**Kick-off: crane-hung vacuum lifter for glass panels**

Glass processors and facade fitters want a lifter that they can order from our catalogue and hang on the crane they already have. They take panes upright from a stillage, turn them, and lay them flat on a table or trailer, or do the reverse. It is a mid-priced product. We expect to build 120 a year.

What it must do:

- Lift 800 kg. At the lowest working vacuum the grip must be at least twice the load on dry, upright glass.
- Take panes from 900 x 800 mm up to the 3210 x 6000 mm jumbo sheet, gripped up to 40 mm off centre.
- Be turned and tilted by hand by a crew of two: a full turn, held at each quarter, and 90 degrees of tilt, held upright. A pane must never fall through its tilt.
- Stay within 240 mm of the glass when upright and at rest, and within 2.4 x 1.7 m when set for a landscape pane.
- Weigh no more than 120 kg, so that four people can carry it.
- Hang from customers' crane hooks, which need a round eye of 50 mm.
- Run an eight-hour shift on its own 12 V supply and recharge overnight without being opened.
- Grip and release on command from a few metres away. One wrong key or one electrical fault must not drop the pane. With the power gone it must hold for ten minutes and give a warning.
- Work in halls and dry yards, with some condensation on cold mornings.
- Pass a hanging proof load of 1.25 times the rating before it leaves us.

We are a steel fabricator of lifting gear with a small fitting crew. Dedicated moulds or dies are affordable only for pieces that we need by the hundred each year.

# The design

**What the pane does to the lifter**

The rated pane weighs 800 x 9.81 = 7.85 kN. Upright, the pads hold it by friction. Flat, they hold it by direct pull. Gripped 40 mm off centre, it turns the rotation axis with 7.85 kN x 40 mm = 314 N m. Pane and lifter together put about 8.8 kN on the crane's hook.

**How many pads**

I take 300 mm pads, sealing on about 285 mm. At 60 kPa each pulls 0.0638 m² x 60 kPa = 3.83 kN. With a friction of 0.5, eight pads hold 15.3 kN, which is 1.95 times the load and too little. Ten hold 19.1 kN, or 2.4 times. Each then carries 785 N.

**Reaching a jumbo sheet and a small pane**

A rigid frame wide enough for a jumbo sheet would hang far over a small pane. So four pads sit on the body, two on short arms above and below it, and four on arms that slide out of diagonal sockets and bend at an elbow. The slides lock every 125 mm over a 250 mm stroke and also come right out. The elbows lock every 22.5 degrees over 45 degrees each way. The six outer pads have shut-off valves.

Arms are 40 x 40 x 2.5 tube in S355. With the pane flat and the elbow straight, a pad pulls 1165 mm from the hub. The worst section is the plunger hole just outside the socket's mouth, with 785 N x 580 mm = 455 N m and about 130 MPa. That takes equal shares; how much more a drooping jumbo sheet hangs on the outer pads must be worked out before release.

The sockets are 45 x 45 x 2 tube, which leaves 0.5 mm of play a side. At the hub's corner they carry about 860 N m, which alone would give 190 MPa. Tongues of the 6 mm rear hub plate run on behind them to 320 mm from the centre and bring this down to about 150 MPa.

**Turning: a short, stiff spindle**

The depth limit rules out a long spindle. Two 32008 taper roller bearings sit in a tilt block 52 mm thick, with their wide ends outward to spread their lines of force. An M36 nut sets them. Upright, the pane bends the spindle at the rear bearing with 7.85 kN x 0.12 m = 0.94 kN m, which is 150 MPa in the 40 mm seat. That calls for 42CrMo4.

A sprung 14 mm pin drops into one of four holes on a 70 mm radius and takes 314 / 0.07 = 4.5 kN, or 29 MPa in shear. A hand lever with a fork lifts it.

**Tilting: keep the axis near the glass**

The further the tilt axis lies from the glass, the harder the pane pulls towards flat. An axis in front of the block, at 190 mm, would give about 1.6 kN m. I put trunnions on the block's sides at 140 mm, where the lift bar's ends just clear the index plate. Pane and frame then turn 1.15 kN m.

A balancing spring would suit only one pane weight, so a hydraulic damper controls the fall instead. It lies between the bars with a lever of 53 mm upright, so it sees 1.15 kN m / 53 mm = 22 kN against its 25 kN rating.

With a centred pane the trunnions then carry about 15 kN each, about 9 mm outside the block. A pane 40 mm off centre adds 314 N m / 130 mm = 2.4 kN to one of them. That is about 280 MPa in the thread relief, so they too are 42CrMo4, in bronze bushes.

**Holding it upright**

Two frames stand one inside the other: the lift bar outside, the tilt frame inside. A hook at the top of the outer one catches a roller on the inner one. The hook's jaw is an arc about its own shaft, so the load cannot open it. Its pull passes 281 mm from the tilt axis, so it is 1.15 / 0.281 = 4.1 kN. The 12 mm inner bars see about 120 MPa where they are 47 mm deep behind the lower tie. I estimate 170 MPa at the knee below, still to be tested. The inner bars stop on the upper tie only and clear the lower one by 1 mm, so that the hook can drop in.

Slotted stays end the tilt at 90 degrees. Clamp levers on them steady the empty lifter at a slope.

**Air that holds without power**

A 48 W diaphragm pump evacuates a 1.8 L tank through a check valve. A bistable valve connects the tank to the pads and stays where it is when the current stops. Release needs two keys held together, each on its own transmitter with its own receiver, and its coil runs through two separate switches. One sensor runs the pump. A second watches the pads and sounds the alarm. A capacitor on the control board keeps its buzzer alive when the supply is lost.

All of this sits in a folded steel housing that turns with the pads, so no hose or wire crosses the rotation axis. Arm hoses are 8 mm with quick couplings, and a wire loop behind each elbow keeps them off the glass. Leads and the gauge hose have loops, so that a cover can be lifted 120 mm before they are undone.

**How 120 a year shapes the pieces**

Frames are laser-cut plate and sawn tube, welded. Seats that must line up are bored or reamed after welding: the spindle's seat, the bearing seats, the tilt bushes and the pad bosses. Most sheet parts are folded. Pins and stems are turned.

Only three pieces get tooling. The 1,200 pad discs are gravity die cast in A356 with 3 degrees of draft and a turned rim. The 1,200 EPDM rubbers are compression moulded and stretch over that rim. The 480 socket caps are injection moulded. Bearings, damper, roller, pump, valves, instruments, knobs and fittings are bought.

**Assembly and service**

The welded, coated frame gets its spindle, index plate and rear bearing cone, then the short arms, the six pads on body and short arms, the equipment and the covers. Tilt frame and lift bar are pinned together on the bench, set on the rear cone and adjusted with the nut. The arms go in last. The filter is reached with the upper cover off, once the housing is turned so that this cover is clear of the lift bar. Renewing the battery needs both covers off, which is the price of covers without a hatch.

**Check against the brief**

- 800 kg at twice the load: met by calculation, at 2.4 with a friction of 0.5. Friction may fall to 0.41 before the margin is gone, so dry and damp glass are to be tested.
- 900 x 800 mm pane: met on the four body pads, which span 780 x 610 mm and, gripped 40 mm off centre, still lie 20 mm inside the edge. The top and bottom pads overhang the edge with their valves shut.
- Jumbo sheet: met upright, with 770 kg at 16 mm thick. Flat, a 6 m sheet overhangs the pads by 1.94 m. At 16 mm thick it bends to about 17 MPa, at 8 mm to about 35 MPa. Thin jumbo sheets must stay upright, so this is missed in part. At 8 mm, 17 MPa would take a 3.3 m spread, against 2.4 m allowed; will the buyer permit longer arms, of stronger tube?
- 40 mm off centre: met upright by the rotation lock. Flat, the pane hangs 140 mm below the tilt axis and can settle up to 16 degrees off level unless the clamps hold it; to be tested. If they slip, the locking cylinder named below must keep it level.
- Full turn, quarter locks, 90 degrees of tilt, upright lock: met. Nothing locks the pane when flat, and the clamps do not hold a rated pane at a slope; the same cylinder has to do both.
- Crew of two: missed at full load. Turning a pane gripped 40 mm off centre takes 314 / 1.5 = 210 N at an edge 1.5 m out, which two can do, but standing it up takes 770 N there. At 250 N each, two people manage about 510 kg. Above that they need more hands, or the pane's lower edge on the ground while the crane lifts. A hand-pumped cylinder that locks at any angle must replace the damper, pull 22 kN and hold 27 kN under the proof load; its mass and pumping time are to be worked out.
- No free fall: to be tested. Towards flat the load is within the damper's rating. It is set so that a rated pane takes ten seconds from upright to flat, which moves an edge 1.5 m out at 0.24 m/s on average. Towards upright it does not damp. The cylinder must hold the pane both ways.
- Depth: met, 210 mm. The ball knobs swing out further while they are pulled, the latch's to 247 mm and the rotation lock's to about 276 mm.
- Spread: met, 2120 x 1530 mm.
- Mass: met as drawn, 95.3 kg. That leaves 24.7 kg for the changes named here, to be checked once they are drawn.
- 50 mm eye: met. A latched rated pane hangs about 13 degrees off plumb, because the eye stands in front of the glass. Within 1.7 m the eye can rise only 0.2 m, leaving 10 degrees; will the buyer accept this lean?
- Eight-hour shift: to be tested. 108 Wh allows 13.5 W on average, of which radios and sensors take up to 3 W, so the pump may run about a fifth of the time.
- Overnight charge in place: about 9 h at 1 A plus the tail, to be tested.
- Remote command, and no drop by one key or one electrical fault: met by the circuit for one key, for one stuck switch and for one faulty receiver. With all keys on one receiver, a fault that gave both signals at once would drop the pane, so the enable key has its own transmitter and receiver. They work at 868 MHz and the others at 433 MHz, because both keys are held together. Range is to be tested.
- Ten minutes without power, with a warning: to be tested. Missed for a torn hose: all pads share one vacuum circuit, so it affects them all. The six outer pads can be shut off; the four body pads cannot. The pads must be split into two circuits of five, balanced about the hub, each with half the tank and its own valves and alarm; either then holds 9.6 kN, 1.2 times the load. A friction of 0.41 would use that up, so each circuit is to be tested alone at full load, upright and flat. Flat, five pads would double the sockets' stress to about 300 MPa, so the sockets need a new calculation first. How the second set of valves and hoses fits into the housing is to be worked out.
- Condensation: to be tested.
- Yards: not shown. The strongest wind in which a jumbo sheet may be lifted has yet to be calculated.
- Proof load: the sockets would reach about 190 MPa and the inner bars about 210 MPa; to be tested. It must hang latched or flat, since tilting it would ask 27 kN of the damper.
- Cost: not costed. Material, bought units and hours at 120 a year are to be added up, with the changes named here.

**A pane that one hose can drop**

The model that follows has neither the split circuits nor the cylinder yet, and both hold up release; longer arms and the lean await the buyer.

design.py (build123d, millimetres) builds the pieces and their assembly, and ends with product, the parts list, where each made piece names the folder of its shop programs. Part 1 of 4:

FILE: design.py
"""Crane-hung vacuum lifter for glass: ten pads, 800 kg, turned and tilted by hand."""
import math
from collections import namedtuple

from build123d import *

# Places are given on the lifter's face: x to the right, y up from the hub, z from the glass toward the operator.
DEPTH = 210
LOAD_KG, VACUUM_BAR = 800, 0.7

# Threads, as (major diameter, pitch)
M4, M5, M6, M8, M10, M12, M16 = (4, 0.7), (5, 0.8), (6, 1), (8, 1.25), (10, 1.5), (12, 1.75), (16, 2)
M10_FINE, M20_FINE, M36_FINE = (10, 1), (20, 1.5), (36, 1.5)
G18, G14 = (9.73, 0.907), (13.16, 1.337)  # ISO 228 G1/8 and G1/4
CLINCH_M4, STANDOFF_M3 = 5.4, 4.2  # holes for self-clinching parts
CENTRE_HOLE = 5  # for the tailstock
FOOT_HOLE, MANIFOLD_HOLE = 5, 5.5  # clearance for M4 and M5
CHAMFER, RELIEF, CHIP_ROOM = 0.5, 3, 2  # edge break and thread relief of turned pieces; pilot hole under a key socket

# Pads
PAD_D, DISC_D, DISC_FIELD_D, DISC_BOSS_D = 300, 236, 138, 54
DISC_BEAD_D, DISC_BEAD_Z, RUBBER_SQUEEZE = 239, 12.5, 1.2  # the rubber is stretched over this bead and seals on the rim
DISC_Z, DISC_RIM_Z, DISC_FIELD_Z, DISC_CROWN_Z, DISC_TOP_Z = 10, 18, 19, 21, 44  # heights
DISC_DRAFT, RIB_T, RIB_REACH, RIB_Z = 3, 5, 64, 39
PORT_R, PORT_BOSS_D, PORT_Z, SCREEN_L = 48, 20, 23, 5
RUBBER_TOP_Z, RUBBER_RIM_D, LIP_T = 22, 256, 2
RUBBER_OPEN_D, RUBBER_FACE_Z, RIDGE_Z, RIDGE_W, RIDGE_RADII, CHANNELS, CHANNEL_W = 124, 6, 4, 10, (72, 92, 112), 8, 6  # glass side
STEM_D, STEM_PLAY, STEM_THREAD, STEM_TOP_THREAD, STEM_KEY = 20, 0.15, 20, 25, (8, 8)
PAD_BOSS_D, PAD_BOSS_Z, PAD_BOSS_H = 42, 50, 45
PAD_POCKET_D, PAD_POCKET_H = 29, 17
PAD_TRAVEL = PAD_BOSS_Z - DISC_TOP_Z
SIDE_PAD, END_PAD_R = (240, 155), 420
SIDE_PORT_ANGLE, END_PORT_ANGLE, ARM_PORT_ANGLE = 60, 205, 135
Spring = namedtuple("Spring", "wire outer coils free fitted")
PAD_SPRING = Spring(2.5, 28, 3, 31, PAD_TRAVEL + PAD_POCKET_H)

# Frame
FRAME_Z = 75  # middle plane of all sockets and arms
SOCKET, SOCKET_WALL, SOCKET_CORNER = 45, 2, 4  # sockets and arms are precision tube EN 10305-5, +-0.3, with the inside seam scarfed
SOCKET_END, MOUTH_LIP, MOUTH_SKIRT = 518, 2, 8
SOCKET_START, SHORT_SOCKET_END = 60, 265
FRAME_BACK, FRAME_FRONT = FRAME_Z - SOCKET / 2, FRAME_Z + SOCKET / 2
WELL, HUB_T = 244, 6
TONGUE_W, TONGUE_R, TONGUE_FILLET = 36, 320, 12  # the rear hub plate runs on behind each socket and doubles it
LUG_T, LUG_W, LUG_Z = 5, 54, (59, 86)
LUG_REACH = (SIDE_PAD[0] - SIDE_PAD[1]) * math.sqrt(0.5) - SOCKET / 2
KNOB_R, KNOB_BOSS_D, KNOB_BOSS_FOOT, KNOB_BOSS_TOP, KNOB_HEAD = 485, 20, 25, 44, (58, 70, 88)  # heights from the tube's axis
PLUNGER_R, PLUNGER_D, PLUNGER_STROKE, PLUNGER_HOLE, PLUNGER_PLATE = 460, 7, 7, 8.5, (24, 24, 8)  # pins the arm from behind
RAIL_D, RAIL_WALL, RAIL_R, RAIL_BEND_R, RAIL_ANGLE, RAIL_HALF, RAIL_LEG = 22, 1.5, 380, 60, 50, 158, 155

# Housing
HOUSE, CORNER_R, CORNER_T, CORNER_W = 584, 384, 3, 54
SHEET, FOLD_R, FLANGE, WALL_HALF = 1.5, 1.5, 20, 250
COVER_Z, SEAM = 145.5, 1  # height
TRAY_Z = FRAME_BACK - SHEET
SCREW_INSET, SCREW_SIDE = 10, 181
RAIL_NOTCH, ARM_WINDOW = 216, 42
GAUGE_AT, LAMP_AT, METER_AT, SWITCH_AT = (-88, 200), (0, 200), (-124, -218), (139, -212)
GAUGE_HOLE, LAMP_HOLE, METER_HOLE, SWITCH_HOLE = 41, 22.5, 52.5, 22.5
POCKET, POCKET_DEPTH = (96, 92), 28
RATING_PLATE, RATING_AT, LOAD_PLATE, LOAD_AT, PLATE_T = (90, 84), (141, 195), (64, 26), (0, -257), 0.5
RIVET_D, RIVET_HOLE, RIVET_INSET = 2, 2.2, 4
HUB_GAP, BOSS_GAP = 2, 2.5  # the tray drops over the welded frame with this much room
GROMMET_HOLE, GROMMET_BORE, GROMMET_D, GROMMET_T = 24, 18, 30, 6.5  # a body pad's fitting stands in it and keeps the pad from turning

# Arms
ARM, ARM_WALL, ARM_CORNER = 40, 2.5, 5
ARM_ANGLES, ARM_HANDS = (45, 135, 225, 315), (-1, 1, -1, 1)  # hand: the side of the knob and of the elbow's bend
ELBOW_R, FOREARM, ELBOW_BEND = 870, 295, 45
ARM_START, ARM_NOSE, FOREARM_START, COPE = 345, 20, 30, 13
ARM_APEX = (ARM / 2 - ARM_CORNER) * math.sqrt(2) + ARM_CORNER
FAN_R, FAN_ANGLE, FAN_NECK, FAN_TAIL, INDEX_R, INDEX_HOLES, CHEEK_T, BOLT_HOLE = 100, 62, 25, 85, 80, 5, 5, 10.5
SLEEVE_D, SLEEVE_BORE, SLEEVE_BEVEL, ELBOW_STOP, ELBOW_STOP_R = 16, 10.2, 1.5, (20, 5), 75
ELBOW_PLAY, FACE_MILL_D = 0.5, 63  # milled off the inner arm's back, so that it turns between the cheeks
MOUTH_BORE, MOUTH_WALL, MOUTH_PLAY, MOUTH_DRAFT = ARM + 1.6, 2, 0.3, 0.6  # the cap's bore clears the arm
CHEEK_Z = ARM / 2
ARM_STROKE = ELBOW_R - FAN_R - SOCKET_END - MOUTH_LIP
ARM_SETTINGS = (0, ARM_STROKE / 2, ARM_STROKE)
HUB_HEIGHT = ELBOW_R * math.sqrt(0.5) + PAD_D / 2
PAD_ARM_START, PAD_ARM_BOLT_R = 150, 240
GUIDE_WIRE, GUIDE_W, GUIDE_H, GUIDE_R, GUIDE_AT, GUIDE_ANGLE = 4, 26, 20, 8, (-40, 45), 28  # a wire loop behind each elbow keeps the hose off the glass

# Rotation
SPINDLE_D, SHANK_D, SPINDLE_FLANGE_D, SPINDLE_FLANGE_T, SPINDLE_SCREW_R = 40, 48, 78, 8, 32
BEARING_D, BEARING_W, CUP_W = 68, 19, 14.5  # taper roller bearing 32008
CONE_SEAT_D, CONE_SLIDE_D, CUP_SEAT_D = SPINDLE_D + 0.02, SPINDLE_D - 0.03, BEARING_D - 0.03  # m5 for the rear cone, g6 for the front one, which the nut sets, and N7
SEAL_T = 0.3  # a sheet steel seal lies on each cone
INDEX, INDEX_T, INDEX_SCREW_PITCH, LOCK_R, LOCK_D, LOCK_HOLE = 168, 10, (136, 50), 70, 14, 14.5
INDEX_Z = FRAME_FRONT + HUB_T
BLOCK_W, BLOCK_TOP, BLOCK_BOTTOM, EAR_X, EAR_HALF = 92, 42, -83, 56, 17
BLOCK_Z, BLOCK_FRONT, BLOCK_BORE, SPINDLE_TOP = 115, 167, 60, 189
BLOCK_MIDDLE, CAP_Z = (BLOCK_Z + BLOCK_FRONT) / 2, BLOCK_FRONT + SEAL_T
CAP_D, CAP_BORE, CAP_T, NUT_AF, NUT_T = 82, SPINDLE_D + 0.1, 6, 55, 14
LOCK_TIP_Z, LOCK_SHOULDER_Z, LOCK_SEAT_Z, LOCK_STEM_D, LOCK_TOP_Z, LOCK_DOWEL = 104.5, 132, 163, 8, 185, (2.5, 20)  # the cross pin is under a third of the stem
LOCK_LIFT, LOCK_COLLAR_D = 10.9, 9.6  # the collar ends the lift on the spring's seat
LOCK_SPRING = Spring(1.6, 13.4, 8, 40, LOCK_SEAT_Z - LOCK_SHOULDER_Z)  # 45 N as fitted, which is 5 N at the knob
LEVER_AT, LEVER_D, LEVER_START, LEVER_BEND_X, LEVER_BEND_R, LEVER_ANGLE, LEVER_LEG, LEVER_SWING = (-93, 177), 12, -55, 82, 24, 84, 193, 25
BALL_D = 40
BALL_THREAD, BALL_FLOOR = 20, 5  # a knob tightens on its rod's end, so far beyond its centre
FINGER_W, FINGER_HUB, FINGER_REACH, FINGER_SLOT, FINGER_SLOT_END, FINGER_STEP, FINGER_PIN_D = 25, 20, 31, 9, 15, 14, 4
BRACKET_T, BRACKET_Y, BRACKET_Z, BRACKET_TAIL, BRACKET_TOE, BRACKET_SCREWS = 4, (-105, -72), 198, (-82, 121), (-64, 164), ((-73, 131), (-73, 155))

# Tilt; places on the bars are (y, z). The rated pane and the frame turn 1.15 kN m about the tilt axis when they hang upright
BAR_T, INNER_T, BAR_BACK, TIE_T = 10, 12, 156, 6
BAR_FRONT = DEPTH - TIE_T
BAR_W, BAR_TOP, BAR_END_R, BAR_BOSS_D, BAR_BOSS_T = 136, 618, 23, 44, 4
BAR_INNER, INNER_X = BAR_W / 2 - BAR_T, BLOCK_W / 2 - INNER_T
TILT_AT, TILT_RANGE = (0, 140), 90  # as near the glass as the index plate lets it lie
TILT_PIN_D, TILT_THREAD, TILT_HEX, BUSH_D, BUSH_FLANGE = 25, 14, (17, 6), 30, (36, 1.6)
TILT_PLAY, TILT_LOCK_X, TILT_LOCK_L = 0.2, 48, 16  # the bush closes by 0.06 as it is pressed in; a set screw locks each pin
TIE_H, TIES_Y = 45, (132.5, 375)
HEAD_Y, HEAD_APEX, EYE_T, EYE_TOP = 594, 690, 15, 720
HEAD_BACK, HEAD_FLARE, EYE_FOOT, EYE_D = 124, (532, 585), 640, 50
KNOB_WAY_Y, KNOB_WAY_Z = (420, 450), 162  # the bars' backs are relieved where the star knobs pass
KNOB_WAY = list(zip(KNOB_WAY_Y, (BAR_BACK, KNOB_WAY_Z)))
BAR_KNEE_Y, BAR_LUG_Y, BAR_BLEND = 104, (56, 80, 100), 20  # the side bars rise over the cover, and are widened for the damper's pin
INNER_TOP, INNER_TIE_H, INNER_TIE_AT, STRAP_Y, STRAP_T = 568, 40, (86, 145), 325, 3
INNER_RELIEF_Y, INNER_RELIEF_Z = (165, 175), BAR_FRONT - 1  # the inner bars clear the lower tie and stop on the upper one alone, so that the hook drops in
INNER_ROOT_Z, INNER_KNEE, INNER_THROAT, INNER_LUG = 118, (90, 110), ((76, 174), (100, INNER_RELIEF_Z)), ((520, KNOB_WAY_Z), (540, 144))
CATCH_AT, CATCH_D, CATCH_SPACER, CATCH_PLAY = (552, 158), 15, (18, 1), 0.6
ROLLER_D, ROLLER_W, ROLLER_PLAY = 35, 19, 0.25  # yoke roller NATR 15, on which the hook rolls off under load
LATCH_AT, LATCH_D, LATCH_GRIP_D, LATCH_END, LATCH_END_R, LATCH_ROD_X, LATCH_KNOB_Y, LATCH_SWING = (596, 186), 20, 25, 149, 6, 135, 500, 25
LATCH_BUSH_D = 23  # wrapped bush ISO 3547, 20 x 23 x 10
HOOK_W, HOOK_HUB_R, HOOK_R = 25, 17, 82
HOOK_TIP_ANGLE, HOOK_TAIL, HOOK_TAIL_T, HOOK_LUG, HOOK_FILLET, HOOK_SPRING_Y, HOOK_SEAT, HOOK_PIN_ANGLE = 41, 38, 11, (10, 38), 4.5, 28.5, 3, 120
LATCH_SPRING = Spring(1.6, 13, 16, 92, BAR_FRONT - HOOK_TAIL_T + HOOK_SEAT - HEAD_BACK)
STOP_ROD_AT, STOP_ROD_D, STOP_ROD_END = (578, 158), 10, 86
STAY_T, STAY_W, STAY_AT, CLAMP_AT = 6, 26, (130, 178), (410, 188)
LINING_T = 1  # a friction washer lies on each side of a stay
STAY_PACK = STAY_T + 2 * LINING_T
STAY_SCREW_D, STAY_SCREW_HEAD, STAY_SCREW_SUNK, STAY_SCREW_KEY = 15, 19, 0.5, (6, 4)
STAY_SHANK_D, STAY_SHANK_L, STAY_SCREW_THREAD = 12, INNER_T - 1, 17  # the shank is fitted in the inner bar, so the thread takes no bending
STUD_D, STUD_HEAD, STUD_FLATS, STUD_THREAD, SLOT_PLAY = 10, (22, 3), 8, 16, 0.4
STUD_LEAD_W, STUD_RIM = 5, 0.5  # the head is coned, so that an inner bar rides past it when the load pulls the lift bar aside
ACCESS_PLAY = 1  # the stay screws go in through holes in the side bars
DAMPER_FOOT, DAMPER_HEAD, DAMPER_D, DAMPER_BODY_L, DAMPER_ROD_D, DAMPER_STROKE = (66, 191), (386, 179), 45, 176, 14, (-1, 119)
DAMPER_EYE_W, FOOT_EYE_D, HEAD_EYE_D, FOOT_PIN_D, HEAD_PIN_D, PIN_PLAY = 66, 33, 30, 25, 20, 0.04

# Vacuum and electrical equipment
HOSE_D, GAUGE_HOSE_D, HOSE_Z, END_VALVE_X, END_VALVE_Z, GAUGE_HOSE_ANGLE = 8, 4, 130, -132, 100, 23
FITTING_L, PAD_FITTING_L, ELBOW_H, ELBOW_REACH, FITTING_THREAD = 22, 42, 13, 20, 6
VALVE_L, COUPLER_L, PLUG_L, BULKHEAD_L, SILENCER_THREAD = 36, 62, 38, 28, 10
HANDLE_Z, HANDLE_STEM, HANDLE_COLLAR, NEEDLE_D, METER_PIVOT = 14, 6, 8, 1.5, (0, -6)
MANIFOLD, MANIFOLD_Z, GALLERIES, MANIFOLD_SCREWS = (100, 44, 20), 118, (11, 33), ((-18, 5), (18, 5))
UPPER_PORTS, LOWER_PORTS = ((-34, 11), (-34, 33), (15, 33)), ((34, 11), (34, 33))
TANK, TANK_WALL, TANK_CORNER, TANK_X, TANK_END_T, TANK_PORTS, TANK_PORT_Z = (120, 80, 200), 2, 4, 206, 6, (-41, -6), 112
TANK_FOOT, TANK_FOOT_T, TANK_FOOT_X, TANK_SCREW_PITCH = (50, 18), 5, 236, 30
PUMP_AT, PUMP_FEET, PUMP_MOUNT, PUMP_PORT = (68, 232), (60, 64), (15, 10), (34, 68)
GRIP_AT, GRIP_H, GRIP_SCREW_PITCH, GRIP_PORT_X, FILTER_L = (-88, 241), 26, 36, 8, 36
BATTERY, BATTERY_X, TERMINAL_Y, TERMINAL_Z = (94, 151, 65), -193, -58, (18, 47)
CRADLE_W, CRADLE_FOOT, CRADLE_TAB, CRADLE_SCREW_PITCH = 44, 20, (60, 27), 26
FOAM, FOAM_SQUEEZE = (40, 100, 10), 3
EXHAUST_X, SADDLE_Y, SADDLE_Z = -20, 60, 111.5
BREAKER_AT, BREAKER_PITCH, RADIO_AT, RADIO_PITCH, ANTENNA_AT, JACK_AT = (-261, 20), 46, (62, -222), 72, (60, 90), (60, 125)
ENABLE_AT, ENABLE_PITCH, ENABLE_ANTENNA_AT = (118, -230), 56, (160, 82)  # the enable key has its own receiver, which lies under the main switch
BOARD, BOARD_T, BOARD_CORNER, BOARD_AT, BOARD_HOLES, STANDOFF_L = (100, 70), 1.6, 2, (-85, -230), (90, 60), 10
PLUGS = {"J1": (-35, 26), "J2": (-13, 26), "J3": (5, 27), "J4": (17, 27), "J5": (29, 27), "J6": (-26, 3), "J7": (42, 9), "J8": (40, -8), "J9": (19, -28), "J11": (34, -28), "J12": (41, 18)}

UP = (Align.CENTER, Align.CENTER, Align.MIN)
DOWN = (Align.CENTER, Align.CENTER, Align.MAX)
SIDES = (-1, 1)
Drilled = namedtuple("Drilled", "at way d depth thread thread_depth reamed sink", defaults=(None, 0, False, 0))


def tapped(at, way, thread, thread_depth, depth=None):
    """A tapped hole; a blind one is drilled two pitches deeper than its thread."""
    core = round((thread[0] - thread[1]) * 20) / 20
    return Drilled(at, way, core, depth or round(thread_depth + 2 * thread[1], 1), thread, thread_depth)


def drill(holes, point=True):
    for hole in holes:
        with Locations(Plane(hole.at, z_dir=hole.way)):
            Cylinder(hole.d / 2, hole.depth, align=UP, mode=Mode.SUBTRACT)
            if hole.thread:
                Cylinder(hole.thread[0] / 2, hole.thread_depth, align=UP, mode=Mode.SUBTRACT)
            if hole.sink:
                Cone(hole.sink / 2, 0, hole.sink / 2, align=UP, mode=Mode.SUBTRACT)
            if point:
                with Locations((0, 0, hole.depth)):
                    Cone(hole.d / 2, 0, 0.3 * hole.d, align=UP, mode=Mode.SUBTRACT)


def polar(r, angle):
    return r * math.cos(math.radians(angle)), r * math.sin(math.radians(angle))


def turned(point, angle, about=(0, 0)):
    x, y = point[0] - about[0], point[1] - about[1]
    c, s = polar(1, angle)
    return about[0] + c * x - s * y, about[1] + s * x + c * y


def grid(width, height, about=(0, 0)):
    return [(about[0] + a * width / 2, about[1] + b * height / 2) for b in (SIDES if height else (0,)) for a in (SIDES if width else (0,))]


def half_section(*points):
    """The half section of a round piece, from (radius, z) points."""
    with BuildSketch(Plane.XZ) as section:
        Polygon(*points, align=None)
    return section.sketch


def strip(plane, points, t=SHEET, r=FOLD_R):
    """The section of a folded sheet along its middle line."""
    with BuildSketch(plane) as section:
        with BuildLine():
            FilletPolyline(*points, radius=r + t / 2)
        trace(line_width=t)
    return section.sketch


def tube(w, h, wall, corner, plane):
    with BuildSketch(plane) as section:
        RectangleRounded(w, h, corner)
        RectangleRounded(w - 2 * wall, h - 2 * wall, corner - wall, mode=Mode.SUBTRACT)
    return section.sketch


def hexagon(across, z=0):
    with BuildSketch(Plane.XY.offset(z)) as section:
        RegularPolygon(across / 2, 6, major_radius=False)
    return section.sketch


def corners(sketch, *points):
    return [min(sketch.vertices(), key=lambda v: math.dist((v.X, v.Y), p)) for p in points]


def threaded_end(thread, start, length):
    """Outline of a stud that stands on a shoulder at start: relief, thread and lead-in. A negative length points down."""
    r, root, way = thread[0] / 2, round(thread[0] / 2 - 0.75 * thread[1], 1), math.copysign(1, length)
    return [(root, start), (root, start + way * RELIEF), (r, start + way * RELIEF), (r, start + length - way * (r - root)), (root, start + length)]


def key_socket(z, across, depth):
    """A broached hexagon socket over its pilot hole."""
    drill([Drilled((0, 0, z), (0, 0, -1), across, depth + CHIP_ROOM)])
    extrude(hexagon(across, z), -depth, mode=Mode.SUBTRACT)


def coil(spring):
    with BuildPart() as part:
        Cylinder(spring.outer / 2, spring.fitted, align=UP)
        Hole(spring.outer / 2 - spring.wire)
    return part.part


def plain_plate(w, h, t, holes=(), d=0, corner=0):
    with BuildPart() as part:
        with BuildSketch():
            RectangleRounded(w, h, corner) if corner else Rectangle(w, h)
            if holes:
                with Locations(*holes):
                    Circle(d / 2, mode=Mode.SUBTRACT)
        extrude(amount=t)
    return part.part


def ring(d, bore, length, edge=0):
    with BuildPart() as part:
        Cylinder(d / 2, length, align=UP)
        if edge:
            chamfer(part.edges().filter_by(GeomType.CIRCLE), edge)
        if bore:
            Hole(bore / 2)
    return part.part


# Pads
DISC_PORT = [tapped((PORT_R, 0, PORT_Z), (0, 0, -1), G18, PORT_Z - DISC_Z + 2, PORT_Z - DISC_Z + 4)]
DISC_THREAD = tapped((0, 0, DISC_TOP_Z), (0, 0, -1), M16, STEM_THREAD + 3, STEM_THREAD + 6.5)


def disc_casting(stock=0):
    """The pad disc before its holes, with so much stock on the turned faces."""
    lean = math.tan(math.radians(DISC_DRAFT))
    r, field, boss = DISC_D / 2, DISC_FIELD_D / 2, DISC_BOSS_D / 2
    bead = DISC_BEAD_D / 2 + stock
    cast_rim = [(bead, DISC_RIM_Z + stock), (bead + lean * (DISC_RIM_Z - DISC_Z + 2 * stock), DISC_Z - stock)]
    rim = cast_rim if stock else [(r, DISC_RIM_Z), (r, DISC_BEAD_Z), (bead, DISC_BEAD_Z), (bead, DISC_Z + 1), (bead - 1, DISC_Z)]
    with BuildPart() as part:
        revolve(half_section((0, DISC_Z - stock), (0, DISC_TOP_Z + stock), (boss - lean * stock, DISC_TOP_Z + stock), (boss + lean * (DISC_TOP_Z - DISC_FIELD_Z), DISC_FIELD_Z),
                             (field - 2, DISC_FIELD_Z), (field + stock, DISC_CROWN_Z + stock), *rim), Axis.Z)
        fillet([e for e in part.edges().filter_by(GeomType.CIRCLE) if abs(e.arc_center.Z - DISC_FIELD_Z) < 0.01 and e.radius < field / 2], 4)
        with BuildPart(mode=Mode.PRIVATE) as ribs:
            with BuildSketch(Plane.YZ):
                Trapezoid(RIB_T + 2 * lean * (RIB_Z - DISC_RIM_Z), RIB_Z - DISC_RIM_Z, 90 - DISC_DRAFT, align=(Align.CENTER, Align.MIN))
            extrude(amount=RIB_REACH, both=True)
            Cone(RIB_REACH, boss - 2, RIB_Z - DISC_RIM_Z, align=UP, mode=Mode.INTERSECT)
        with Locations(*[Pos(0, 0, DISC_RIM_Z) * Rot(0, 0, a) for a in (45, 135)]):
            add(ribs.part)
        flanks = part.faces().filter_by(GeomType.PLANE).filter_by(lambda face: 0.01 < face.normal_at().Z < 0.1)
        fillet([edge for flank in flanks for edge in flank.edges().sort_by(SortBy.LENGTH)[:-1]], 2)
        with Locations((PORT_R, 0, DISC_RIM_Z)):
            Cone(PORT_BOSS_D / 2 + 1, PORT_BOSS_D / 2, PORT_Z - DISC_RIM_Z, align=UP)
        fillet(part.edges(Select.LAST).filter_by(GeomType.CIRCLE).sort_by(Axis.Z)[0], 2)
    return part.part


def make_pad_disc():
    with BuildPart() as part:
        add(disc_casting())
        drill([DISC_THREAD, *DISC_PORT])
    return part.part


def make_pad_rubber():
    r, rim, disc, bead = PAD_D / 2, RUBBER_RIM_D / 2, DISC_D / 2 - RUBBER_SQUEEZE, DISC_BEAD_D / 2 - RUBBER_SQUEEZE
    with BuildPart() as part:
        with BuildSketch(Plane.XZ) as section:
            with BuildLine():
                Polyline((rim - 3, RUBBER_FACE_Z + 1), (bead, RUBBER_FACE_Z), (RUBBER_OPEN_D / 2, RUBBER_FACE_Z), (RUBBER_OPEN_D / 2, DISC_Z), (bead - 1, DISC_Z), (bead, DISC_Z + 1),
                         (bead, DISC_BEAD_Z), (disc, DISC_BEAD_Z), (disc, RUBBER_TOP_Z), (rim - 1, RUBBER_TOP_Z), (rim, RUBBER_TOP_Z - 7))
                RadiusArc((rim, RUBBER_TOP_Z - 7), (r, LIP_T), 50)
                Polyline((r, LIP_T), (r, 0), (r - 4, 0))
                RadiusArc((r - 4, 0), (rim - 3, RUBBER_FACE_Z + 1), -50)
            make_face()
            fillet(corners(section, (rim - 1, RUBBER_TOP_Z), (rim, RUBBER_TOP_Z - 7)), 3)
        revolve(axis=Axis.Z)
        with BuildSketch(Plane.XY.offset(RIDGE_Z)):  # ridges bear on the glass; the channels lead the air to the port
            for radius in reversed(RIDGE_RADII):
                Circle(radius + RIDGE_W / 2)
                Circle(radius - RIDGE_W / 2, mode=Mode.SUBTRACT)
            with PolarLocations(r / 2, CHANNELS):
                Rectangle(r, CHANNEL_W, mode=Mode.SUBTRACT)
        extrude(amount=RUBBER_FACE_Z - RIDGE_Z)
    return part.part


STEM_L = PAD_BOSS_Z + PAD_BOSS_H - DISC_TOP_Z


def make_pad_stem():
    r = (STEM_D - STEM_PLAY) / 2
    with BuildPart() as part:
        revolve(half_section((0, -STEM_THREAD), *reversed(threaded_end(M16, 0, -STEM_THREAD)), (r, 0), (r, STEM_L - CHAMFER), (r - CHAMFER, STEM_L),
                             *threaded_end(M16, STEM_L, STEM_TOP_THREAD), (0, STEM_L + STEM_TOP_THREAD)), Axis.Z)
        key_socket(STEM_L + STEM_TOP_THREAD, *STEM_KEY)
    return part.part


PAD_BOSS_BORE = Drilled((0, 0, PAD_BOSS_H), (0, 0, -1), STEM_D, PAD_BOSS_H - PAD_POCKET_H + 2, reamed=True)


def make_pad_boss():
    with BuildPart() as part:
        Cylinder(PAD_BOSS_D / 2, PAD_BOSS_H, align=UP)
        Hole(STEM_D / 2)
        chamfer(part.edges().filter_by(GeomType.CIRCLE).group_by(Axis.Z)[-1], CHAMFER)
        Cylinder(PAD_POCKET_D / 2, PAD_POCKET_H, align=UP, mode=Mode.SUBTRACT)
        chamfer(part.edges().filter_by(GeomType.CIRCLE).group_by(Axis.Z)[0], CHAMFER)
    return part.part


def make_pad_spring():
    return coil(PAD_SPRING)


# Frame
def through(places, thread, t):
    return [tapped((*at, t), (0, 0, -1), thread, t + 2 * thread[1], t + 4 * thread[1]) for at in places]


SPINDLE_SCREWS = [polar(SPINDLE_SCREW_R, a) for a in range(0, 360, 90)]
INDEX_SCREWS = grid(*INDEX_SCREW_PITCH)
REAR_HUB_HOLES, FRONT_HUB_HOLES = through(SPINDLE_SCREWS, M6, HUB_T), through(INDEX_SCREWS, M6, HUB_T)


def hub_outline(gap=0):
    """The rear hub plate with its four tongues, grown by a gap."""
    with BuildSketch() as outline:
        Rectangle(WELL + 2 * gap, WELL + 2 * gap)
        for angle in ARM_ANGLES[:2]:
            SlotOverall(2 * (TONGUE_R + gap), TONGUE_W + 2 * gap, rotation=angle)
        fillet(outline.vertices().filter_by(lambda v: math.hypot(v.X, v.Y) < WELL), TONGUE_FILLET - gap)
    return outline.sketch


def make_rear_hub_plate():
    with BuildPart() as part:
        extrude(hub_outline(), HUB_T)
        Hole(SHANK_D / 2)
        drill(REAR_HUB_HOLES)
    return part.part


def make_front_hub_plate():
    with BuildPart() as part:
        Box(WELL, WELL, HUB_T, align=UP)
        Hole(SHANK_D / 2)
        drill(FRONT_HUB_HOLES)
    return part.part


SOCKET_APEX = (SOCKET / 2 - SOCKET_CORNER) * math.sqrt(2) + SOCKET_CORNER
SHORT_SOCKET_HOLES = [Drilled((PAD_ARM_BOLT_R, 0, SOCKET / 2), (0, 0, -1), 8.5, SOCKET + 2)]


def socket_holes(hand):
    """For the knob, square to a front corner, and for the plunger."""
    corner = 90 - 45 * hand
    return [Drilled((KNOB_R, *polar(SOCKET_APEX, corner)), (0, *polar(-1, corner)), 11, 10), Drilled((PLUNGER_R, 0, -SOCKET / 2), (0, 0, 1), PLUNGER_HOLE, SOCKET_WALL + 2)]


def socket(end, holes):
    with BuildPart() as part:
        extrude(tube(SOCKET, SOCKET, SOCKET_WALL, SOCKET_CORNER, Plane.YZ.offset(SOCKET_START)), end - SOCKET_START)
        drill(holes)
    return part.part


def make_left_socket():
    return socket(SOCKET_END, socket_holes(1))


def make_right_socket():
    return socket(SOCKET_END, socket_holes(-1))


def make_short_socket():
    return socket(SHORT_SOCKET_END, SHORT_SOCKET_HOLES)


KNOB_BOSS_VEE = SOCKET / 2 * math.sqrt(2) - KNOB_BOSS_FOOT


def make_knob_boss():
    """Its vee sits on the socket's corner."""
    with BuildPart() as part:
        Cylinder(KNOB_BOSS_D / 2, KNOB_BOSS_TOP - KNOB_BOSS_FOOT, align=UP)
        chamfer(part.edges().sort_by(Axis.Z)[-1], CHAMFER)
        Hole(M10[0] / 2)
        with BuildSketch(Plane.YZ):
            Polygon((-KNOB_BOSS_VEE, 0), (KNOB_BOSS_VEE, 0), (0, KNOB_BOSS_VEE), align=None)
        extrude(amount=KNOB_BOSS_D, both=True, mode=Mode.SUBTRACT)
    return part.part


PLUNGER_PLATE_HOLES = through([(0, 0)], M10_FINE, PLUNGER_PLATE[2])


def make_plunger_plate():
    with BuildPart() as part:
        add(plain_plate(*PLUNGER_PLATE, corner=4))
        drill(PLUNGER_PLATE_HOLES)
    return part.part


MOUTH_INSIDE = SOCKET + MOUTH_PLAY
MOUTH_OUTSIDE = MOUTH_INSIDE + 2 * MOUTH_WALL


def make_socket_cap():
    """Its skirt is pushed over the socket's mouth."""
    with BuildPart() as part:
        with BuildSketch():
            RectangleRounded(MOUTH_OUTSIDE, MOUTH_OUTSIDE, SOCKET_CORNER + MOUTH_WALL)
        extrude(amount=MOUTH_SKIRT + MOUTH_LIP, taper=MOUTH_DRAFT)
        with BuildSketch():
            RectangleRounded(MOUTH_INSIDE, MOUTH_INSIDE, SOCKET_CORNER)
        extrude(amount=MOUTH_SKIRT, taper=MOUTH_DRAFT, mode=Mode.SUBTRACT)
        with BuildSketch(Plane.XY.offset(MOUTH_SKIRT)):
            RectangleRounded(MOUTH_BORE, MOUTH_BORE, SOCKET_CORNER - 1)
        extrude(amount=MOUTH_LIP, taper=MOUTH_DRAFT, mode=Mode.SUBTRACT)
        chamfer(part.faces().sort_by(Axis.Z)[-1].inner_wires()[0].edges(), CHAMFER)
    return part.part


def make_pad_lug():
    with BuildPart() as part:
        with BuildSketch():
            Circle(LUG_W / 2)
            Rectangle(LUG_REACH, LUG_W, align=(Align.MIN, Align.CENTER))
            Circle(PAD_BOSS_D / 2 + 0.15, mode=Mode.SUBTRACT)
        extrude(amount=LUG_T)
    return part.part


def make_handrail():
    dx, dy = polar(RAIL_LEG, -RAIL_ANGLE)
    with BuildPart() as part:
        with BuildLine() as path:
            FilletPolyline((-RAIL_HALF - dx, dy), (-RAIL_HALF, 0), (RAIL_HALF, 0), (RAIL_HALF + dx, dy), radius=RAIL_BEND_R)
        with BuildSketch(Plane(path.wire() @ 0, z_dir=path.wire() % 0)):
            Circle(RAIL_D / 2)
            Circle(RAIL_D / 2 - RAIL_WALL, mode=Mode.SUBTRACT)
        sweep(path=path.wire())
    return part.part


# Housing
TRAY_H = COVER_Z - TRAY_Z
TRAY_FLAT = HOUSE / 2 - SHEET - FOLD_R  # where the floor's folds begin
RAIL_Z = FRAME_FRONT + RAIL_D / 2
OUTER_SCREW, INNER_SCREW = HOUSE / 2 - SCREW_INSET, WELL / 2 + SCREW_INSET
END_SCREWS, SIDE_SCREWS = (-SCREW_SIDE, 0, SCREW_SIDE), (-SCREW_SIDE, -SCREW_INSET, SCREW_INSET, SCREW_SIDE)
TRAY_SCREWS = [(x, s * OUTER_SCREW) for s in SIDES for x in END_SCREWS] + [(s * OUTER_SCREW, y) for s in SIDES for y in SIDE_SCREWS]
WELL_SCREWS = [(0, s * INNER_SCREW) for s in SIDES] + [(s * INNER_SCREW, y) for s in SIDES for y in (-SCREW_INSET, SCREW_INSET)]
SIDE_PADS = [(a * SIDE_PAD[0], b * SIDE_PAD[1]) for a, b in ((1, 1), (-1, 1), (-1, -1), (1, -1))]
SIDE_PORT_ANGLES = [SIDE_PORT_ANGLE, 180 - SIDE_PORT_ANGLE, 180 + SIDE_PORT_ANGLE, -SIDE_PORT_ANGLE]
SIDE_PORTS = [(x + polar(PORT_R, a)[0], y + polar(PORT_R, a)[1]) for (x, y), a in zip(SIDE_PADS, SIDE_PORT_ANGLES)]
TANK_FOOT_Y = TANK[2] / 2 + TANK_END_T + TANK_FOOT[1] / 2
CRADLE_SCREW_Y = BATTERY[1] / 2 + CRADLE_FOOT - 6
TANK_SCREWS, CRADLE_SCREWS = grid(TANK_SCREW_PITCH, 2 * TANK_FOOT_Y, (TANK_FOOT_X, 0)), grid(CRADLE_SCREW_PITCH, 2 * CRADLE_SCREW_Y, (BATTERY_X, 0))
PUMP_SCREWS, GRIP_SCREWS = grid(*PUMP_FEET, PUMP_AT), grid(GRIP_SCREW_PITCH, 0, (GRIP_AT[0], GRIP_AT[1] + 9))
EAR_SCREWS, BOARD_SCREWS = grid(0, BREAKER_PITCH, BREAKER_AT) + grid(0, RADIO_PITCH, RADIO_AT) + grid(0, ENABLE_PITCH, ENABLE_AT), grid(*BOARD_HOLES, BOARD_AT)
FLOOR_NUTS = TANK_SCREWS + CRADLE_SCREWS + PUMP_SCREWS + GRIP_SCREWS + EAR_SCREWS
BULKHEAD_HOLE = 13.5
FLOOR_HOLES = [(FLOOR_NUTS, CLINCH_M4), (BOARD_SCREWS, STANDOFF_M3), (SIDE_PADS, PAD_BOSS_D + 2 * BOSS_GAP), (SIDE_PORTS, GROMMET_HOLE), (grid(0, 2 * PAD_ARM_BOLT_R), 10)]
EXHAUST_AT = (EXHAUST_X, FRAME_BACK + PUMP_MOUNT[1] + PUMP_PORT[1])
WALL_HOLES = [*[(s, END_VALVE_X, END_VALVE_Z, BULKHEAD_HOLE) for s in SIDES], (1, *EXHAUST_AT, BULKHEAD_HOLE), (-1, *JACK_AT, 8.2), (-1, *ANTENNA_AT, 10.5), (-1, *ENABLE_ANTENNA_AT, 10.5)]  # top or bottom wall, x, z, d
FLANGE_MITRE, WINDOW_FLOOR = 14, 6


def tray_wall():
    y, top = HOUSE / 2 - SHEET / 2, TRAY_H - SHEET / 2
    with BuildPart() as part:
        extrude(strip(Plane.YZ, [(TRAY_FLAT - FLANGE, SHEET / 2), (y, SHEET / 2), (y, top), (HOUSE / 2 - FLANGE, top)]), WALL_HALF, both=True)
        with BuildSketch(Plane.XZ):  # the handrail passes through
            with Locations(*[(s * WALL_HALF, RAIL_Z - TRAY_Z) for s in SIDES]):
                SlotOverall(2 * (WALL_HALF - RAIL_NOTCH), RAIL_D + 1)
        extrude(amount=-HOUSE, mode=Mode.SUBTRACT)
        with BuildSketch(Plane.XY.offset(TRAY_H)):
            for s in SIDES:
                Polygon((s * WALL_HALF, HOUSE / 2 - FLANGE), (s * WALL_HALF, HOUSE / 2 - FLANGE + FLANGE_MITRE), (s * (WALL_HALF - FLANGE_MITRE), HOUSE / 2 - FLANGE), align=None)
        extrude(amount=2 * SHEET, both=True, mode=Mode.SUBTRACT)
    return part.part


def make_tray():
    wall = tray_wall()
    with BuildPart() as part:
        with BuildSketch() as floor:
            Rectangle(2 * TRAY_FLAT, 2 * TRAY_FLAT)
            chamfer(floor.vertices(), TRAY_FLAT - WALL_HALF)
        extrude(amount=SHEET)
        with PolarLocations(0, 4):
            add(wall)
        with BuildSketch():
            add(hub_outline(HUB_GAP))
            for places, d in FLOOR_HOLES:
                with Locations(*places):
                    Circle(d / 2)
        extrude(amount=SHEET, mode=Mode.SUBTRACT)
        with Locations(*grid(0, HOUSE)):  # the pad arms pass through
            Box(ARM_WINDOW, 2 * (HOUSE / 2 - TRAY_FLAT + WINDOW_FLOOR), FRAME_Z + ARM_WINDOW / 2 - TRAY_Z, align=UP, mode=Mode.SUBTRACT)
        drill([Drilled((*at, TRAY_H), (0, 0, -1), CLINCH_M4, SHEET) for at in TRAY_SCREWS], point=False)
        drill([Drilled((x, s * HOUSE / 2, z - TRAY_Z), (0, -s, 0), d, SHEET) for s, x, z, d in WALL_HOLES], point=False)
    return part.part


def make_corner_plate():
    h = COVER_Z - FRAME_FRONT
    return plain_plate(CORNER_W, h, CORNER_T, [(0, HOSE_Z - FRAME_FRONT - h / 2)], BULKHEAD_HOLE)


WELL_H = COVER_Z - FRAME_FRONT
WELL_END_HOLES = [(x, MANIFOLD_Z + z - FRAME_FRONT) for x, z in MANIFOLD_SCREWS]


def well_wall(nuts, holes):
    with BuildPart() as part:
        extrude(strip(Plane.YZ, [(SHEET / 2, 0), (SHEET / 2, WELL_H - SHEET / 2), (FLANGE, WELL_H - SHEET / 2)]), WELL / 2, both=True)
        drill([Drilled((x, SCREW_INSET, WELL_H), (0, 0, -1), CLINCH_M4, SHEET) for x in nuts], point=False)
        drill([Drilled((x, 0, z), (0, 1, 0), MANIFOLD_HOLE, SHEET) for x, z in holes], point=False)
    return part.part


def make_well_end():
    return well_wall([0], WELL_END_HOLES)


def make_well_side():
    return well_wall([-SCREW_INSET, SCREW_INSET], [])


def cover(side, holes, window=None):
    with BuildPart() as part:
        with BuildSketch():
            Rectangle(HOUSE, HOUSE)
            Rectangle(2 * CORNER_R, 2 * CORNER_R, rotation=45, mode=Mode.INTERSECT)
            RectangleRounded(WELL, WELL, 2, mode=Mode.SUBTRACT)
            with Locations((0, side * (SEAM - HOUSE) / 2)):
                Rectangle(2 * HOUSE, HOUSE, mode=Mode.SUBTRACT)
            with Locations(*[at for at in TRAY_SCREWS + WELL_SCREWS if at[1] * side > 0]):
                Circle(2.4, mode=Mode.SUBTRACT)
            for at, d in holes:
                with Locations(at):
                    Circle(d / 2, mode=Mode.SUBTRACT)
            if window:
                with Locations(SWITCH_AT):
                    RectangleRounded(*window, 2, mode=Mode.SUBTRACT)
        extrude(amount=SHEET)
    return part.part


RIVET_PITCH = tuple(side - 2 * RIVET_INSET for side in RATING_PLATE)
RIVETS = grid(*RIVET_PITCH, RATING_AT)


def make_upper_cover():
    return cover(1, [(GAUGE_AT, GAUGE_HOLE), (LAMP_AT, LAMP_HOLE), *[(at, RIVET_HOLE) for at in RIVETS]])


def make_lower_cover():
    return cover(-1, [(METER_AT, METER_HOLE)], POCKET)


def make_switch_pocket():
    with BuildPart() as part:
        for plane, across, along in ((Plane.XZ, *POCKET), (Plane.YZ, *reversed(POCKET))):
            half = (across + SHEET) / 2
            extrude(strip(plane, [(-half, POCKET_DEPTH), (-half, SHEET / 2), (half, SHEET / 2), (half, POCKET_DEPTH)]), along / 2 - FOLD_R, both=True)
        Hole(SWITCH_HOLE / 2)
    return part.part


def make_rating_plate():
    return plain_plate(*RATING_PLATE, PLATE_T, grid(*RIVET_PITCH), RIVET_HOLE, 2)


def make_load_plate():
    return plain_plate(*LOAD_PLATE, PLATE_T, corner=2)


# Arms
INNER_ARM_HOLES = [Drilled((x, 0, ARM / 2), (0, 0, -1), SLEEVE_D, ARM + 2) for x in (ELBOW_R - INDEX_R, ELBOW_R)]
INNER_ARM_HOLES += [Drilled((PLUNGER_R + setting, 0, -ARM / 2), (0, 0, 1), PLUNGER_HOLE, ARM_WALL + 2) for setting in ARM_SETTINGS]
PAD_ARM_HOLES = [Drilled((PAD_ARM_BOLT_R, 0, ARM / 2), (0, 0, -1), 8.5, ARM + 2)]


def arm_tube(start, end, holes=(), coped=False):
    with BuildPart() as part:
        extrude(tube(ARM, ARM, ARM_WALL, ARM_CORNER, Plane.YZ.offset(start)), end - start - COPE * coped)
        drill(holes)
        if coped:
            with Locations((end, 0, 0)):
                Cylinder(PAD_BOSS_D / 2, 2 * ARM, mode=Mode.SUBTRACT)
    return part.part


def make_inner_arm():
    with BuildPart() as part:
        add(arm_tube(ARM_START, ELBOW_R + ARM_NOSE, INNER_ARM_HOLES))
        with BuildSketch(Plane.XY.offset(-ARM / 2)):
            with Locations((ELBOW_R, 0)):
                SlotCenterToCenter(2 * INDEX_R, FACE_MILL_D)
        extrude(amount=ELBOW_PLAY, mode=Mode.SUBTRACT)
    return part.part


def make_forearm():
    return arm_tube(FOREARM_START, FOREARM, coped=True)


def make_pad_arm():
    return arm_tube(PAD_ARM_START, END_PAD_R, PAD_ARM_HOLES, coped=True)


def make_cheek():
    tip = polar(FAN_R, 180 - FAN_ANGLE)
    with BuildPart() as part:
        with BuildSketch() as fan:
            with BuildLine():
                Polyline(tip, (FAN_NECK, ARM / 2), (FAN_TAIL, ARM / 2), (FAN_TAIL, -ARM / 2), (FAN_NECK, -ARM / 2), (tip[0], -tip[1]))
                ThreePointArc((tip[0], -tip[1]), (-FAN_R, 0), tip)
            make_face()
            fillet(corners(fan, tip, (tip[0], -tip[1]), *grid(0, ARM, (FAN_NECK, 0))), 3)
            Circle(BOLT_HOLE / 2, mode=Mode.SUBTRACT)
            with PolarLocations(INDEX_R, INDEX_HOLES, 180 - ELBOW_BEND, 2 * ELBOW_BEND, endpoint=True):
                Circle(BOLT_HOLE / 2, mode=Mode.SUBTRACT)
        extrude(amount=CHEEK_T)
    return part.part


def make_elbow_stop():
    return plain_plate(ELBOW_STOP[0], 2 * CHEEK_Z, ELBOW_STOP[1])


def make_hose_guide():
    half = GUIDE_W / 2
    with BuildPart() as part:
        with BuildLine() as path:
            FilletPolyline((0, -half, 0), (0, -half, GUIDE_H), (0, half, GUIDE_H), (0, half, 0), radius=GUIDE_R)
        with BuildSketch(Plane((0, -half, 0))):
            Circle(GUIDE_WIRE / 2)
        sweep(path=path.wire())
    return part.part


def make_pivot_sleeve():
    """The bevels take the weld, which is dressed flush."""
    return ring(SLEEVE_D - 0.1, SLEEVE_BORE, ARM - ELBOW_PLAY, SLEEVE_BEVEL)


def make_index_sleeve():
    return ring(SLEEVE_D - 0.1, M10[0], ARM - ELBOW_PLAY, SLEEVE_BEVEL)


# Rotation
SPINDLE_Z = FRAME_BACK - HUB_T
SPINDLE_THREAD_Z = BLOCK_FRONT + 2
SPINDLE_HOLES = [Drilled((*at, SPINDLE_Z - SPINDLE_FLANGE_T), (0, 0, 1), 6.6, SPINDLE_FLANGE_T + 1) for at in SPINDLE_SCREWS]
SPINDLE_CENTRE = Drilled((0, 0, SPINDLE_TOP), (0, 0, -1), 8, 6)


def make_spindle():
    flange, shank, seat, slide = SPINDLE_FLANGE_D / 2, SHANK_D / 2 - 0.015, CONE_SEAT_D / 2, CONE_SLIDE_D / 2
    back, shoulder, seat_end = SPINDLE_Z - SPINDLE_FLANGE_T, BLOCK_Z - SEAL_T, BLOCK_Z + BEARING_W
    with BuildPart() as part:
        revolve(half_section((0, back), (flange - 1, back), (flange, back + 1), (flange, SPINDLE_Z), (shank, SPINDLE_Z), (shank, shoulder - CHAMFER), (shank - CHAMFER, shoulder), (seat, shoulder),
                             (seat, seat_end), (slide, seat_end + 1), (slide, SPINDLE_THREAD_Z - 1), (slide - 1, SPINDLE_THREAD_Z),
                             *threaded_end(M36_FINE, SPINDLE_THREAD_Z, SPINDLE_TOP - SPINDLE_THREAD_Z), (0, SPINDLE_TOP)), Axis.Z)
        drill([*SPINDLE_HOLES, SPINDLE_CENTRE])
    return part.part


INDEX_PLATE_HOLES = [Drilled((*polar(LOCK_R, a), INDEX_T), (0, 0, -1), LOCK_HOLE, INDEX_T + 2, sink=LOCK_HOLE + 1) for a in range(0, 360, 90)]
INDEX_PLATE_HOLES += [Drilled((*at, INDEX_T), (0, 0, -1), 6.6, INDEX_T + 2, sink=13.44) for at in INDEX_SCREWS]


def make_index_plate():
    with BuildPart() as part:
        with BuildSketch():
            RectangleRounded(INDEX, INDEX, 5)
            Circle(SHANK_D / 2 + 0.15, mode=Mode.SUBTRACT)
        extrude(amount=INDEX_T)
        drill(INDEX_PLATE_HOLES)
    return part.part


def make_hub_cap():
    r, bore = CAP_D / 2, CAP_BORE / 2
    with BuildPart() as part:
        revolve(half_section((bore, 0), (bore + 5, 0), (bore + 6, 1), (r, 1), (r, CAP_T - 2), (r - 2, CAP_T), (bore, CAP_T)), Axis.Z)
    return part.part


TRUNNION_HOLES = [tapped((s * EAR_X, *TILT_AT), (-s, 0, 0), M20_FINE, TILT_THREAD + 2.5, TILT_THREAD + 5) for s in SIDES]
LOCK_BORE = Drilled((0, -LOCK_R, BLOCK_Z), (0, 0, 1), LOCK_D, LOCK_SEAT_Z - BLOCK_Z)
BLOCK_HOLES = [tapped((s * BLOCK_W / 2, *at), (-s, 0, 0), M6, 12) for s in SIDES for at in BRACKET_SCREWS]
BLOCK_HOLES += [tapped((0, BLOCK_TOP, BLOCK_MIDDLE), (0, -1, 0), M6, 8, BLOCK_TOP - BLOCK_BORE / 2 + 2), Drilled((0, -LOCK_R, BLOCK_FRONT), (0, 0, -1), LOCK_STEM_D + 0.5, BLOCK_FRONT - LOCK_SEAT_Z + 1)]
TILT_LOCK_Z = TILT_AT[1] + M20_FINE[0] / 2  # where the set screws bear
BLOCK_HOLES += [tapped((s * TILT_LOCK_X, TILT_AT[0], BLOCK_FRONT), (0, 0, -1), M6, BLOCK_FRONT - TILT_LOCK_Z + 3) for s in SIDES]


def block_outline():
    blend = EAR_HALF + EAR_X - BLOCK_W / 2
    with BuildSketch() as outline:
        with Locations((0, (BLOCK_TOP + BLOCK_BOTTOM) / 2)):
            Rectangle(BLOCK_W, BLOCK_TOP - BLOCK_BOTTOM)
        Polygon((BLOCK_W / 2, -blend), (EAR_X, -EAR_HALF), (EAR_X, EAR_HALF), (BLOCK_W / 2, blend), (-BLOCK_W / 2, blend), (-EAR_X, EAR_HALF), (-EAR_X, -EAR_HALF), (-BLOCK_W / 2, -blend), align=None)
        fillet(corners(outline, *grid(BLOCK_W, 2 * blend)), 12)
    return outline.sketch

def make_tilt_block():
    with BuildPart() as part:
        extrude(Plane.XY.offset(BLOCK_Z) * block_outline(), BLOCK_FRONT - BLOCK_Z)
        Hole(BLOCK_BORE / 2, BLOCK_FRONT + 1)
        drill([Drilled((0, 0, z), (0, 0, way), CUP_SEAT_D, BEARING_W, sink=BEARING_D + 1) for z, way in ((BLOCK_Z, 1), (BLOCK_FRONT, -1))], point=False)
        drill([*TRUNNION_HOLES, LOCK_BORE], point=False)
        drill(BLOCK_HOLES)
    return part.part


LOCK_DOWEL_Z = LEVER_AT[1] + LOCK_DOWEL[0] / 2
LOCK_PIN_HOLES = [Drilled((LOCK_STEM_D / 2, 0, LOCK_DOWEL_Z), (-1, 0, 0), LOCK_DOWEL[0], LOCK_STEM_D + 2)]


def make_lock_pin():
    r, collar, stem, stop = LOCK_D / 2 - 0.03, LOCK_COLLAR_D / 2, LOCK_STEM_D / 2, LOCK_SEAT_Z - LOCK_LIFT
    with BuildPart() as part:
        revolve(half_section((0, LOCK_TIP_Z), (r - 1, LOCK_TIP_Z), (r, LOCK_TIP_Z + 1.5), (r, LOCK_SHOULDER_Z), (collar + CHAMFER, LOCK_SHOULDER_Z), (collar, LOCK_SHOULDER_Z + CHAMFER),
                             (collar, stop), (stem, stop), (stem, LOCK_TOP_Z - CHAMFER), (stem - CHAMFER, LOCK_TOP_Z), (0, LOCK_TOP_Z)), Axis.Z)
        drill(LOCK_PIN_HOLES)
    return part.part


def make_lock_spring():
    return coil(LOCK_SPRING)


FINGER_HOLES = [Drilled((FINGER_W / 2, 0, 0), (-1, 0, 0), LEVER_D + 0.1, FINGER_W + 2), Drilled((0, -FINGER_HUB / 2, 0), (0, 1, 0), FINGER_PIN_D, FINGER_HUB / 2 + FINGER_STEP + 0.5)]


def make_lock_finger():
    """A fork on the lever, which lifts the lock pin by its cross pin."""
    with BuildPart() as part:
        with BuildSketch(Plane.YZ):
            hub = FINGER_HUB / 2
            Polygon((-hub, -hub), (FINGER_REACH, -hub), (FINGER_REACH, 0), (FINGER_STEP, 0), (FINGER_STEP, hub), (-hub, hub), align=None)
        extrude(amount=FINGER_W / 2, both=True)
        with BuildSketch():
            with Locations((0, FINGER_REACH)):
                SlotOverall(2 * (FINGER_REACH - FINGER_SLOT_END), FINGER_SLOT, rotation=90)
        extrude(amount=-FINGER_HUB, mode=Mode.SUBTRACT)
        drill(FINGER_HOLES)
    return part.part


LEVER_TIP = (LEVER_BEND_X + polar(LEVER_LEG, LEVER_ANGLE)[0], polar(LEVER_LEG, LEVER_ANGLE)[1])


def make_lock_lever():
    with BuildPart() as part:
        with BuildLine() as path:
            FilletPolyline((LEVER_START, 0), (LEVER_BEND_X, 0), LEVER_TIP, radius=LEVER_BEND_R)
        with BuildSketch(Plane.YZ.offset(LEVER_START)):
            Circle(LEVER_D / 2)
        sweep(path=path.wire())
        drill([Drilled((0, -LEVER_D, 0), (0, 1, 0), FINGER_PIN_D, 2 * LEVER_D)])
    return part.part


BRACKET_HOLES = [(LEVER_AT, LEVER_D + 0.3), *[(at, 6.6) for at in BRACKET_SCREWS]]
BRACKET_CHEEK = [(BRACKET_Y[0], 160), (BRACKET_TAIL[0], 140), BRACKET_TAIL, (BRACKET_TOE[0], BRACKET_TAIL[1]), BRACKET_TOE, (BRACKET_Y[1], BRACKET_TOE[1] + BRACKET_TOE[0] - BRACKET_Y[1])]


def make_lock_bracket():
    x, top = (BLOCK_W + BRACKET_T) / 2, BRACKET_Z + BRACKET_T / 2
    with BuildPart() as part:
        extrude(strip(Plane.XZ, [(-x, BRACKET_TAIL[1]), (-x, top), (x, top), (x, BRACKET_TAIL[1])], BRACKET_T, BRACKET_T), DEPTH, both=True)
        with BuildSketch(Plane.YZ):
            Polygon(*BRACKET_CHEEK, (BRACKET_Y[1], DEPTH), (BRACKET_Y[0], DEPTH), align=None)
            for at, d in BRACKET_HOLES:
                with Locations(at):
                    Circle(d / 2, mode=Mode.SUBTRACT)
        extrude(amount=BLOCK_W, both=True, mode=Mode.INTERSECT)
    return part.part


# Tilt frame and lift bar; the bars are drawn in (y, z)
INNER_BAR_HOLES = [Drilled((*at, INNER_T), (0, 0, -1), d, INNER_T + 2, reamed=True) for at, d in ((STAY_AT, STAY_SHANK_D), (DAMPER_HEAD, HEAD_PIN_D), (CATCH_AT, CATCH_D))]
HEAD_LOCK_Z = DAMPER_HEAD[1] + (HEAD_PIN_D - PIN_PLAY) / 2  # a set screw in each bar holds the damper's pin
INNER_BAR_HOLES += [tapped((DAMPER_HEAD[0], BAR_FRONT, INNER_T / 2), (0, -1, 0), M6, BAR_FRONT - HEAD_LOCK_Z + 3)]


def make_inner_bar():
    """Its throat passes behind the damper's lower pin."""
    knee, top = [(INNER_KNEE[0], INNER_ROOT_Z), (INNER_KNEE[1], BAR_BACK)], [*KNOB_WAY, *INNER_LUG, (INNER_TOP, INNER_LUG[1][1]), (INNER_TOP, BAR_FRONT)]
    front = [*INNER_THROAT, *zip(INNER_RELIEF_Y, (INNER_RELIEF_Z, BAR_FRONT))]
    with BuildPart() as part:
        with BuildSketch() as bar:
            Polygon((BLOCK_TOP, INNER_ROOT_Z), *knee, *top, *reversed(front), (BLOCK_TOP, BLOCK_FRONT), align=None)
            fillet(corners(bar, *knee, *front), 15)
            fillet(corners(bar, *top), 8)
        extrude(amount=INNER_T)
        drill(INNER_BAR_HOLES)
    return part.part


def make_inner_tie():
    return plain_plate(2 * INNER_X, INNER_TIE_H, TIE_T)


def make_inner_strap():
    """It lies on the backs of the inner bars, behind the damper."""
    return plain_plate(BLOCK_W, INNER_TIE_H, STRAP_T)


CATCH_SPACER_L = INNER_X - ROLLER_W / 2 - 2 * ROLLER_PLAY


def make_catch_spacer():
    return ring(CATCH_SPACER[0], CATCH_SPACER[0] - 2 * CATCH_SPACER[1], CATCH_SPACER_L)


SIDE_BAR_HOLES = [Drilled((*at, BAR_T), (0, 0, -1), d, BAR_T + 2, reamed=True) for at, d in ((LATCH_AT, LATCH_BUSH_D), (DAMPER_FOOT, FOOT_PIN_D))]
FOOT_LOCK_Z = DAMPER_FOOT[1] + (FOOT_PIN_D - PIN_PLAY) / 2  # a set screw in each bar holds the pin, so that the rod's wide eye takes the wear
SIDE_BAR_HOLES += [Drilled((*STOP_ROD_AT, BAR_T), (0, 0, -1), STOP_ROD_D + 0.2, BAR_T + 2), tapped((DAMPER_FOOT[0], DEPTH, BAR_T / 2), (0, -1, 0), M5, DEPTH - FOOT_LOCK_Z + 3)]


def make_side_bar():
    rise, lug = [(BAR_KNEE_Y, BAR_BACK), *KNOB_WAY, (HEAD_FLARE[0], KNOB_WAY_Z)], list(zip(BAR_LUG_Y, (DEPTH, DEPTH, BAR_FRONT)))
    with BuildPart() as part:
        with BuildSketch() as bar:
            with BuildLine():
                end = CenterArc(TILT_AT, BAR_END_R, 125, 166)
                Polyline(end @ 1, *rise, (HEAD_FLARE[1], HEAD_BACK), (BAR_TOP, HEAD_BACK), (BAR_TOP, BAR_FRONT), *reversed(lug), end @ 0)
            make_face()
            fillet(corners(bar, *rise, *lug), BAR_BLEND)
            for at, d in ((TILT_AT, BUSH_D), (STAY_AT, STAY_SCREW_HEAD + ACCESS_PLAY)):
                with Locations(at):
                    Circle(d / 2, mode=Mode.SUBTRACT)
            with BuildSketch(mode=Mode.SUBTRACT):  # the clamp stud's flats are keyed here
                with Locations(CLAMP_AT):
                    Circle((STUD_D + SLOT_PLAY) / 2)
                    Rectangle(2 * STUD_D, STUD_FLATS + SLOT_PLAY, mode=Mode.INTERSECT)
        extrude(amount=BAR_T)
        drill(SIDE_BAR_HOLES)
    return part.part


def make_bar_boss():
    return ring(BAR_BOSS_D, BUSH_D, BAR_BOSS_T)


def make_tie():
    return plain_plate(BAR_W, TIE_H, TIE_T)


def head_plate(holes):
    with BuildPart() as part:
        with BuildSketch():
            Polygon((-BAR_W / 2, HEAD_Y), (BAR_W / 2, HEAD_Y), (BAR_W / 2, BAR_TOP), (EYE_T / 2, HEAD_APEX), (-EYE_T / 2, HEAD_APEX), (-BAR_W / 2, BAR_TOP), align=None)
        extrude(amount=TIE_T)
        drill(holes)
    return part.part


REAR_HEAD_HOLES = through([(0, LATCH_AT[0] + HOOK_SPRING_Y)], M6, TIE_T)


def make_front_head_plate():
    return head_plate([])


def make_rear_head_plate():
    return head_plate(REAR_HEAD_HOLES)


EYE_R = (BAR_FRONT - HEAD_BACK) / 2
EYE_AT = (EYE_TOP - EYE_R, HEAD_BACK + EYE_R)


def make_eye_plate():
    with BuildPart() as part:
        with BuildSketch():
            with Locations(EYE_AT):
                Circle(EYE_R)
                Rectangle(EYE_AT[0] - EYE_FOOT, 2 * EYE_R, align=(Align.MAX, Align.CENTER))
                Circle(EYE_D / 2, mode=Mode.SUBTRACT)
        extrude(amount=EYE_T)
    return part.part


BUSH_L = BAR_T + BAR_BOSS_T
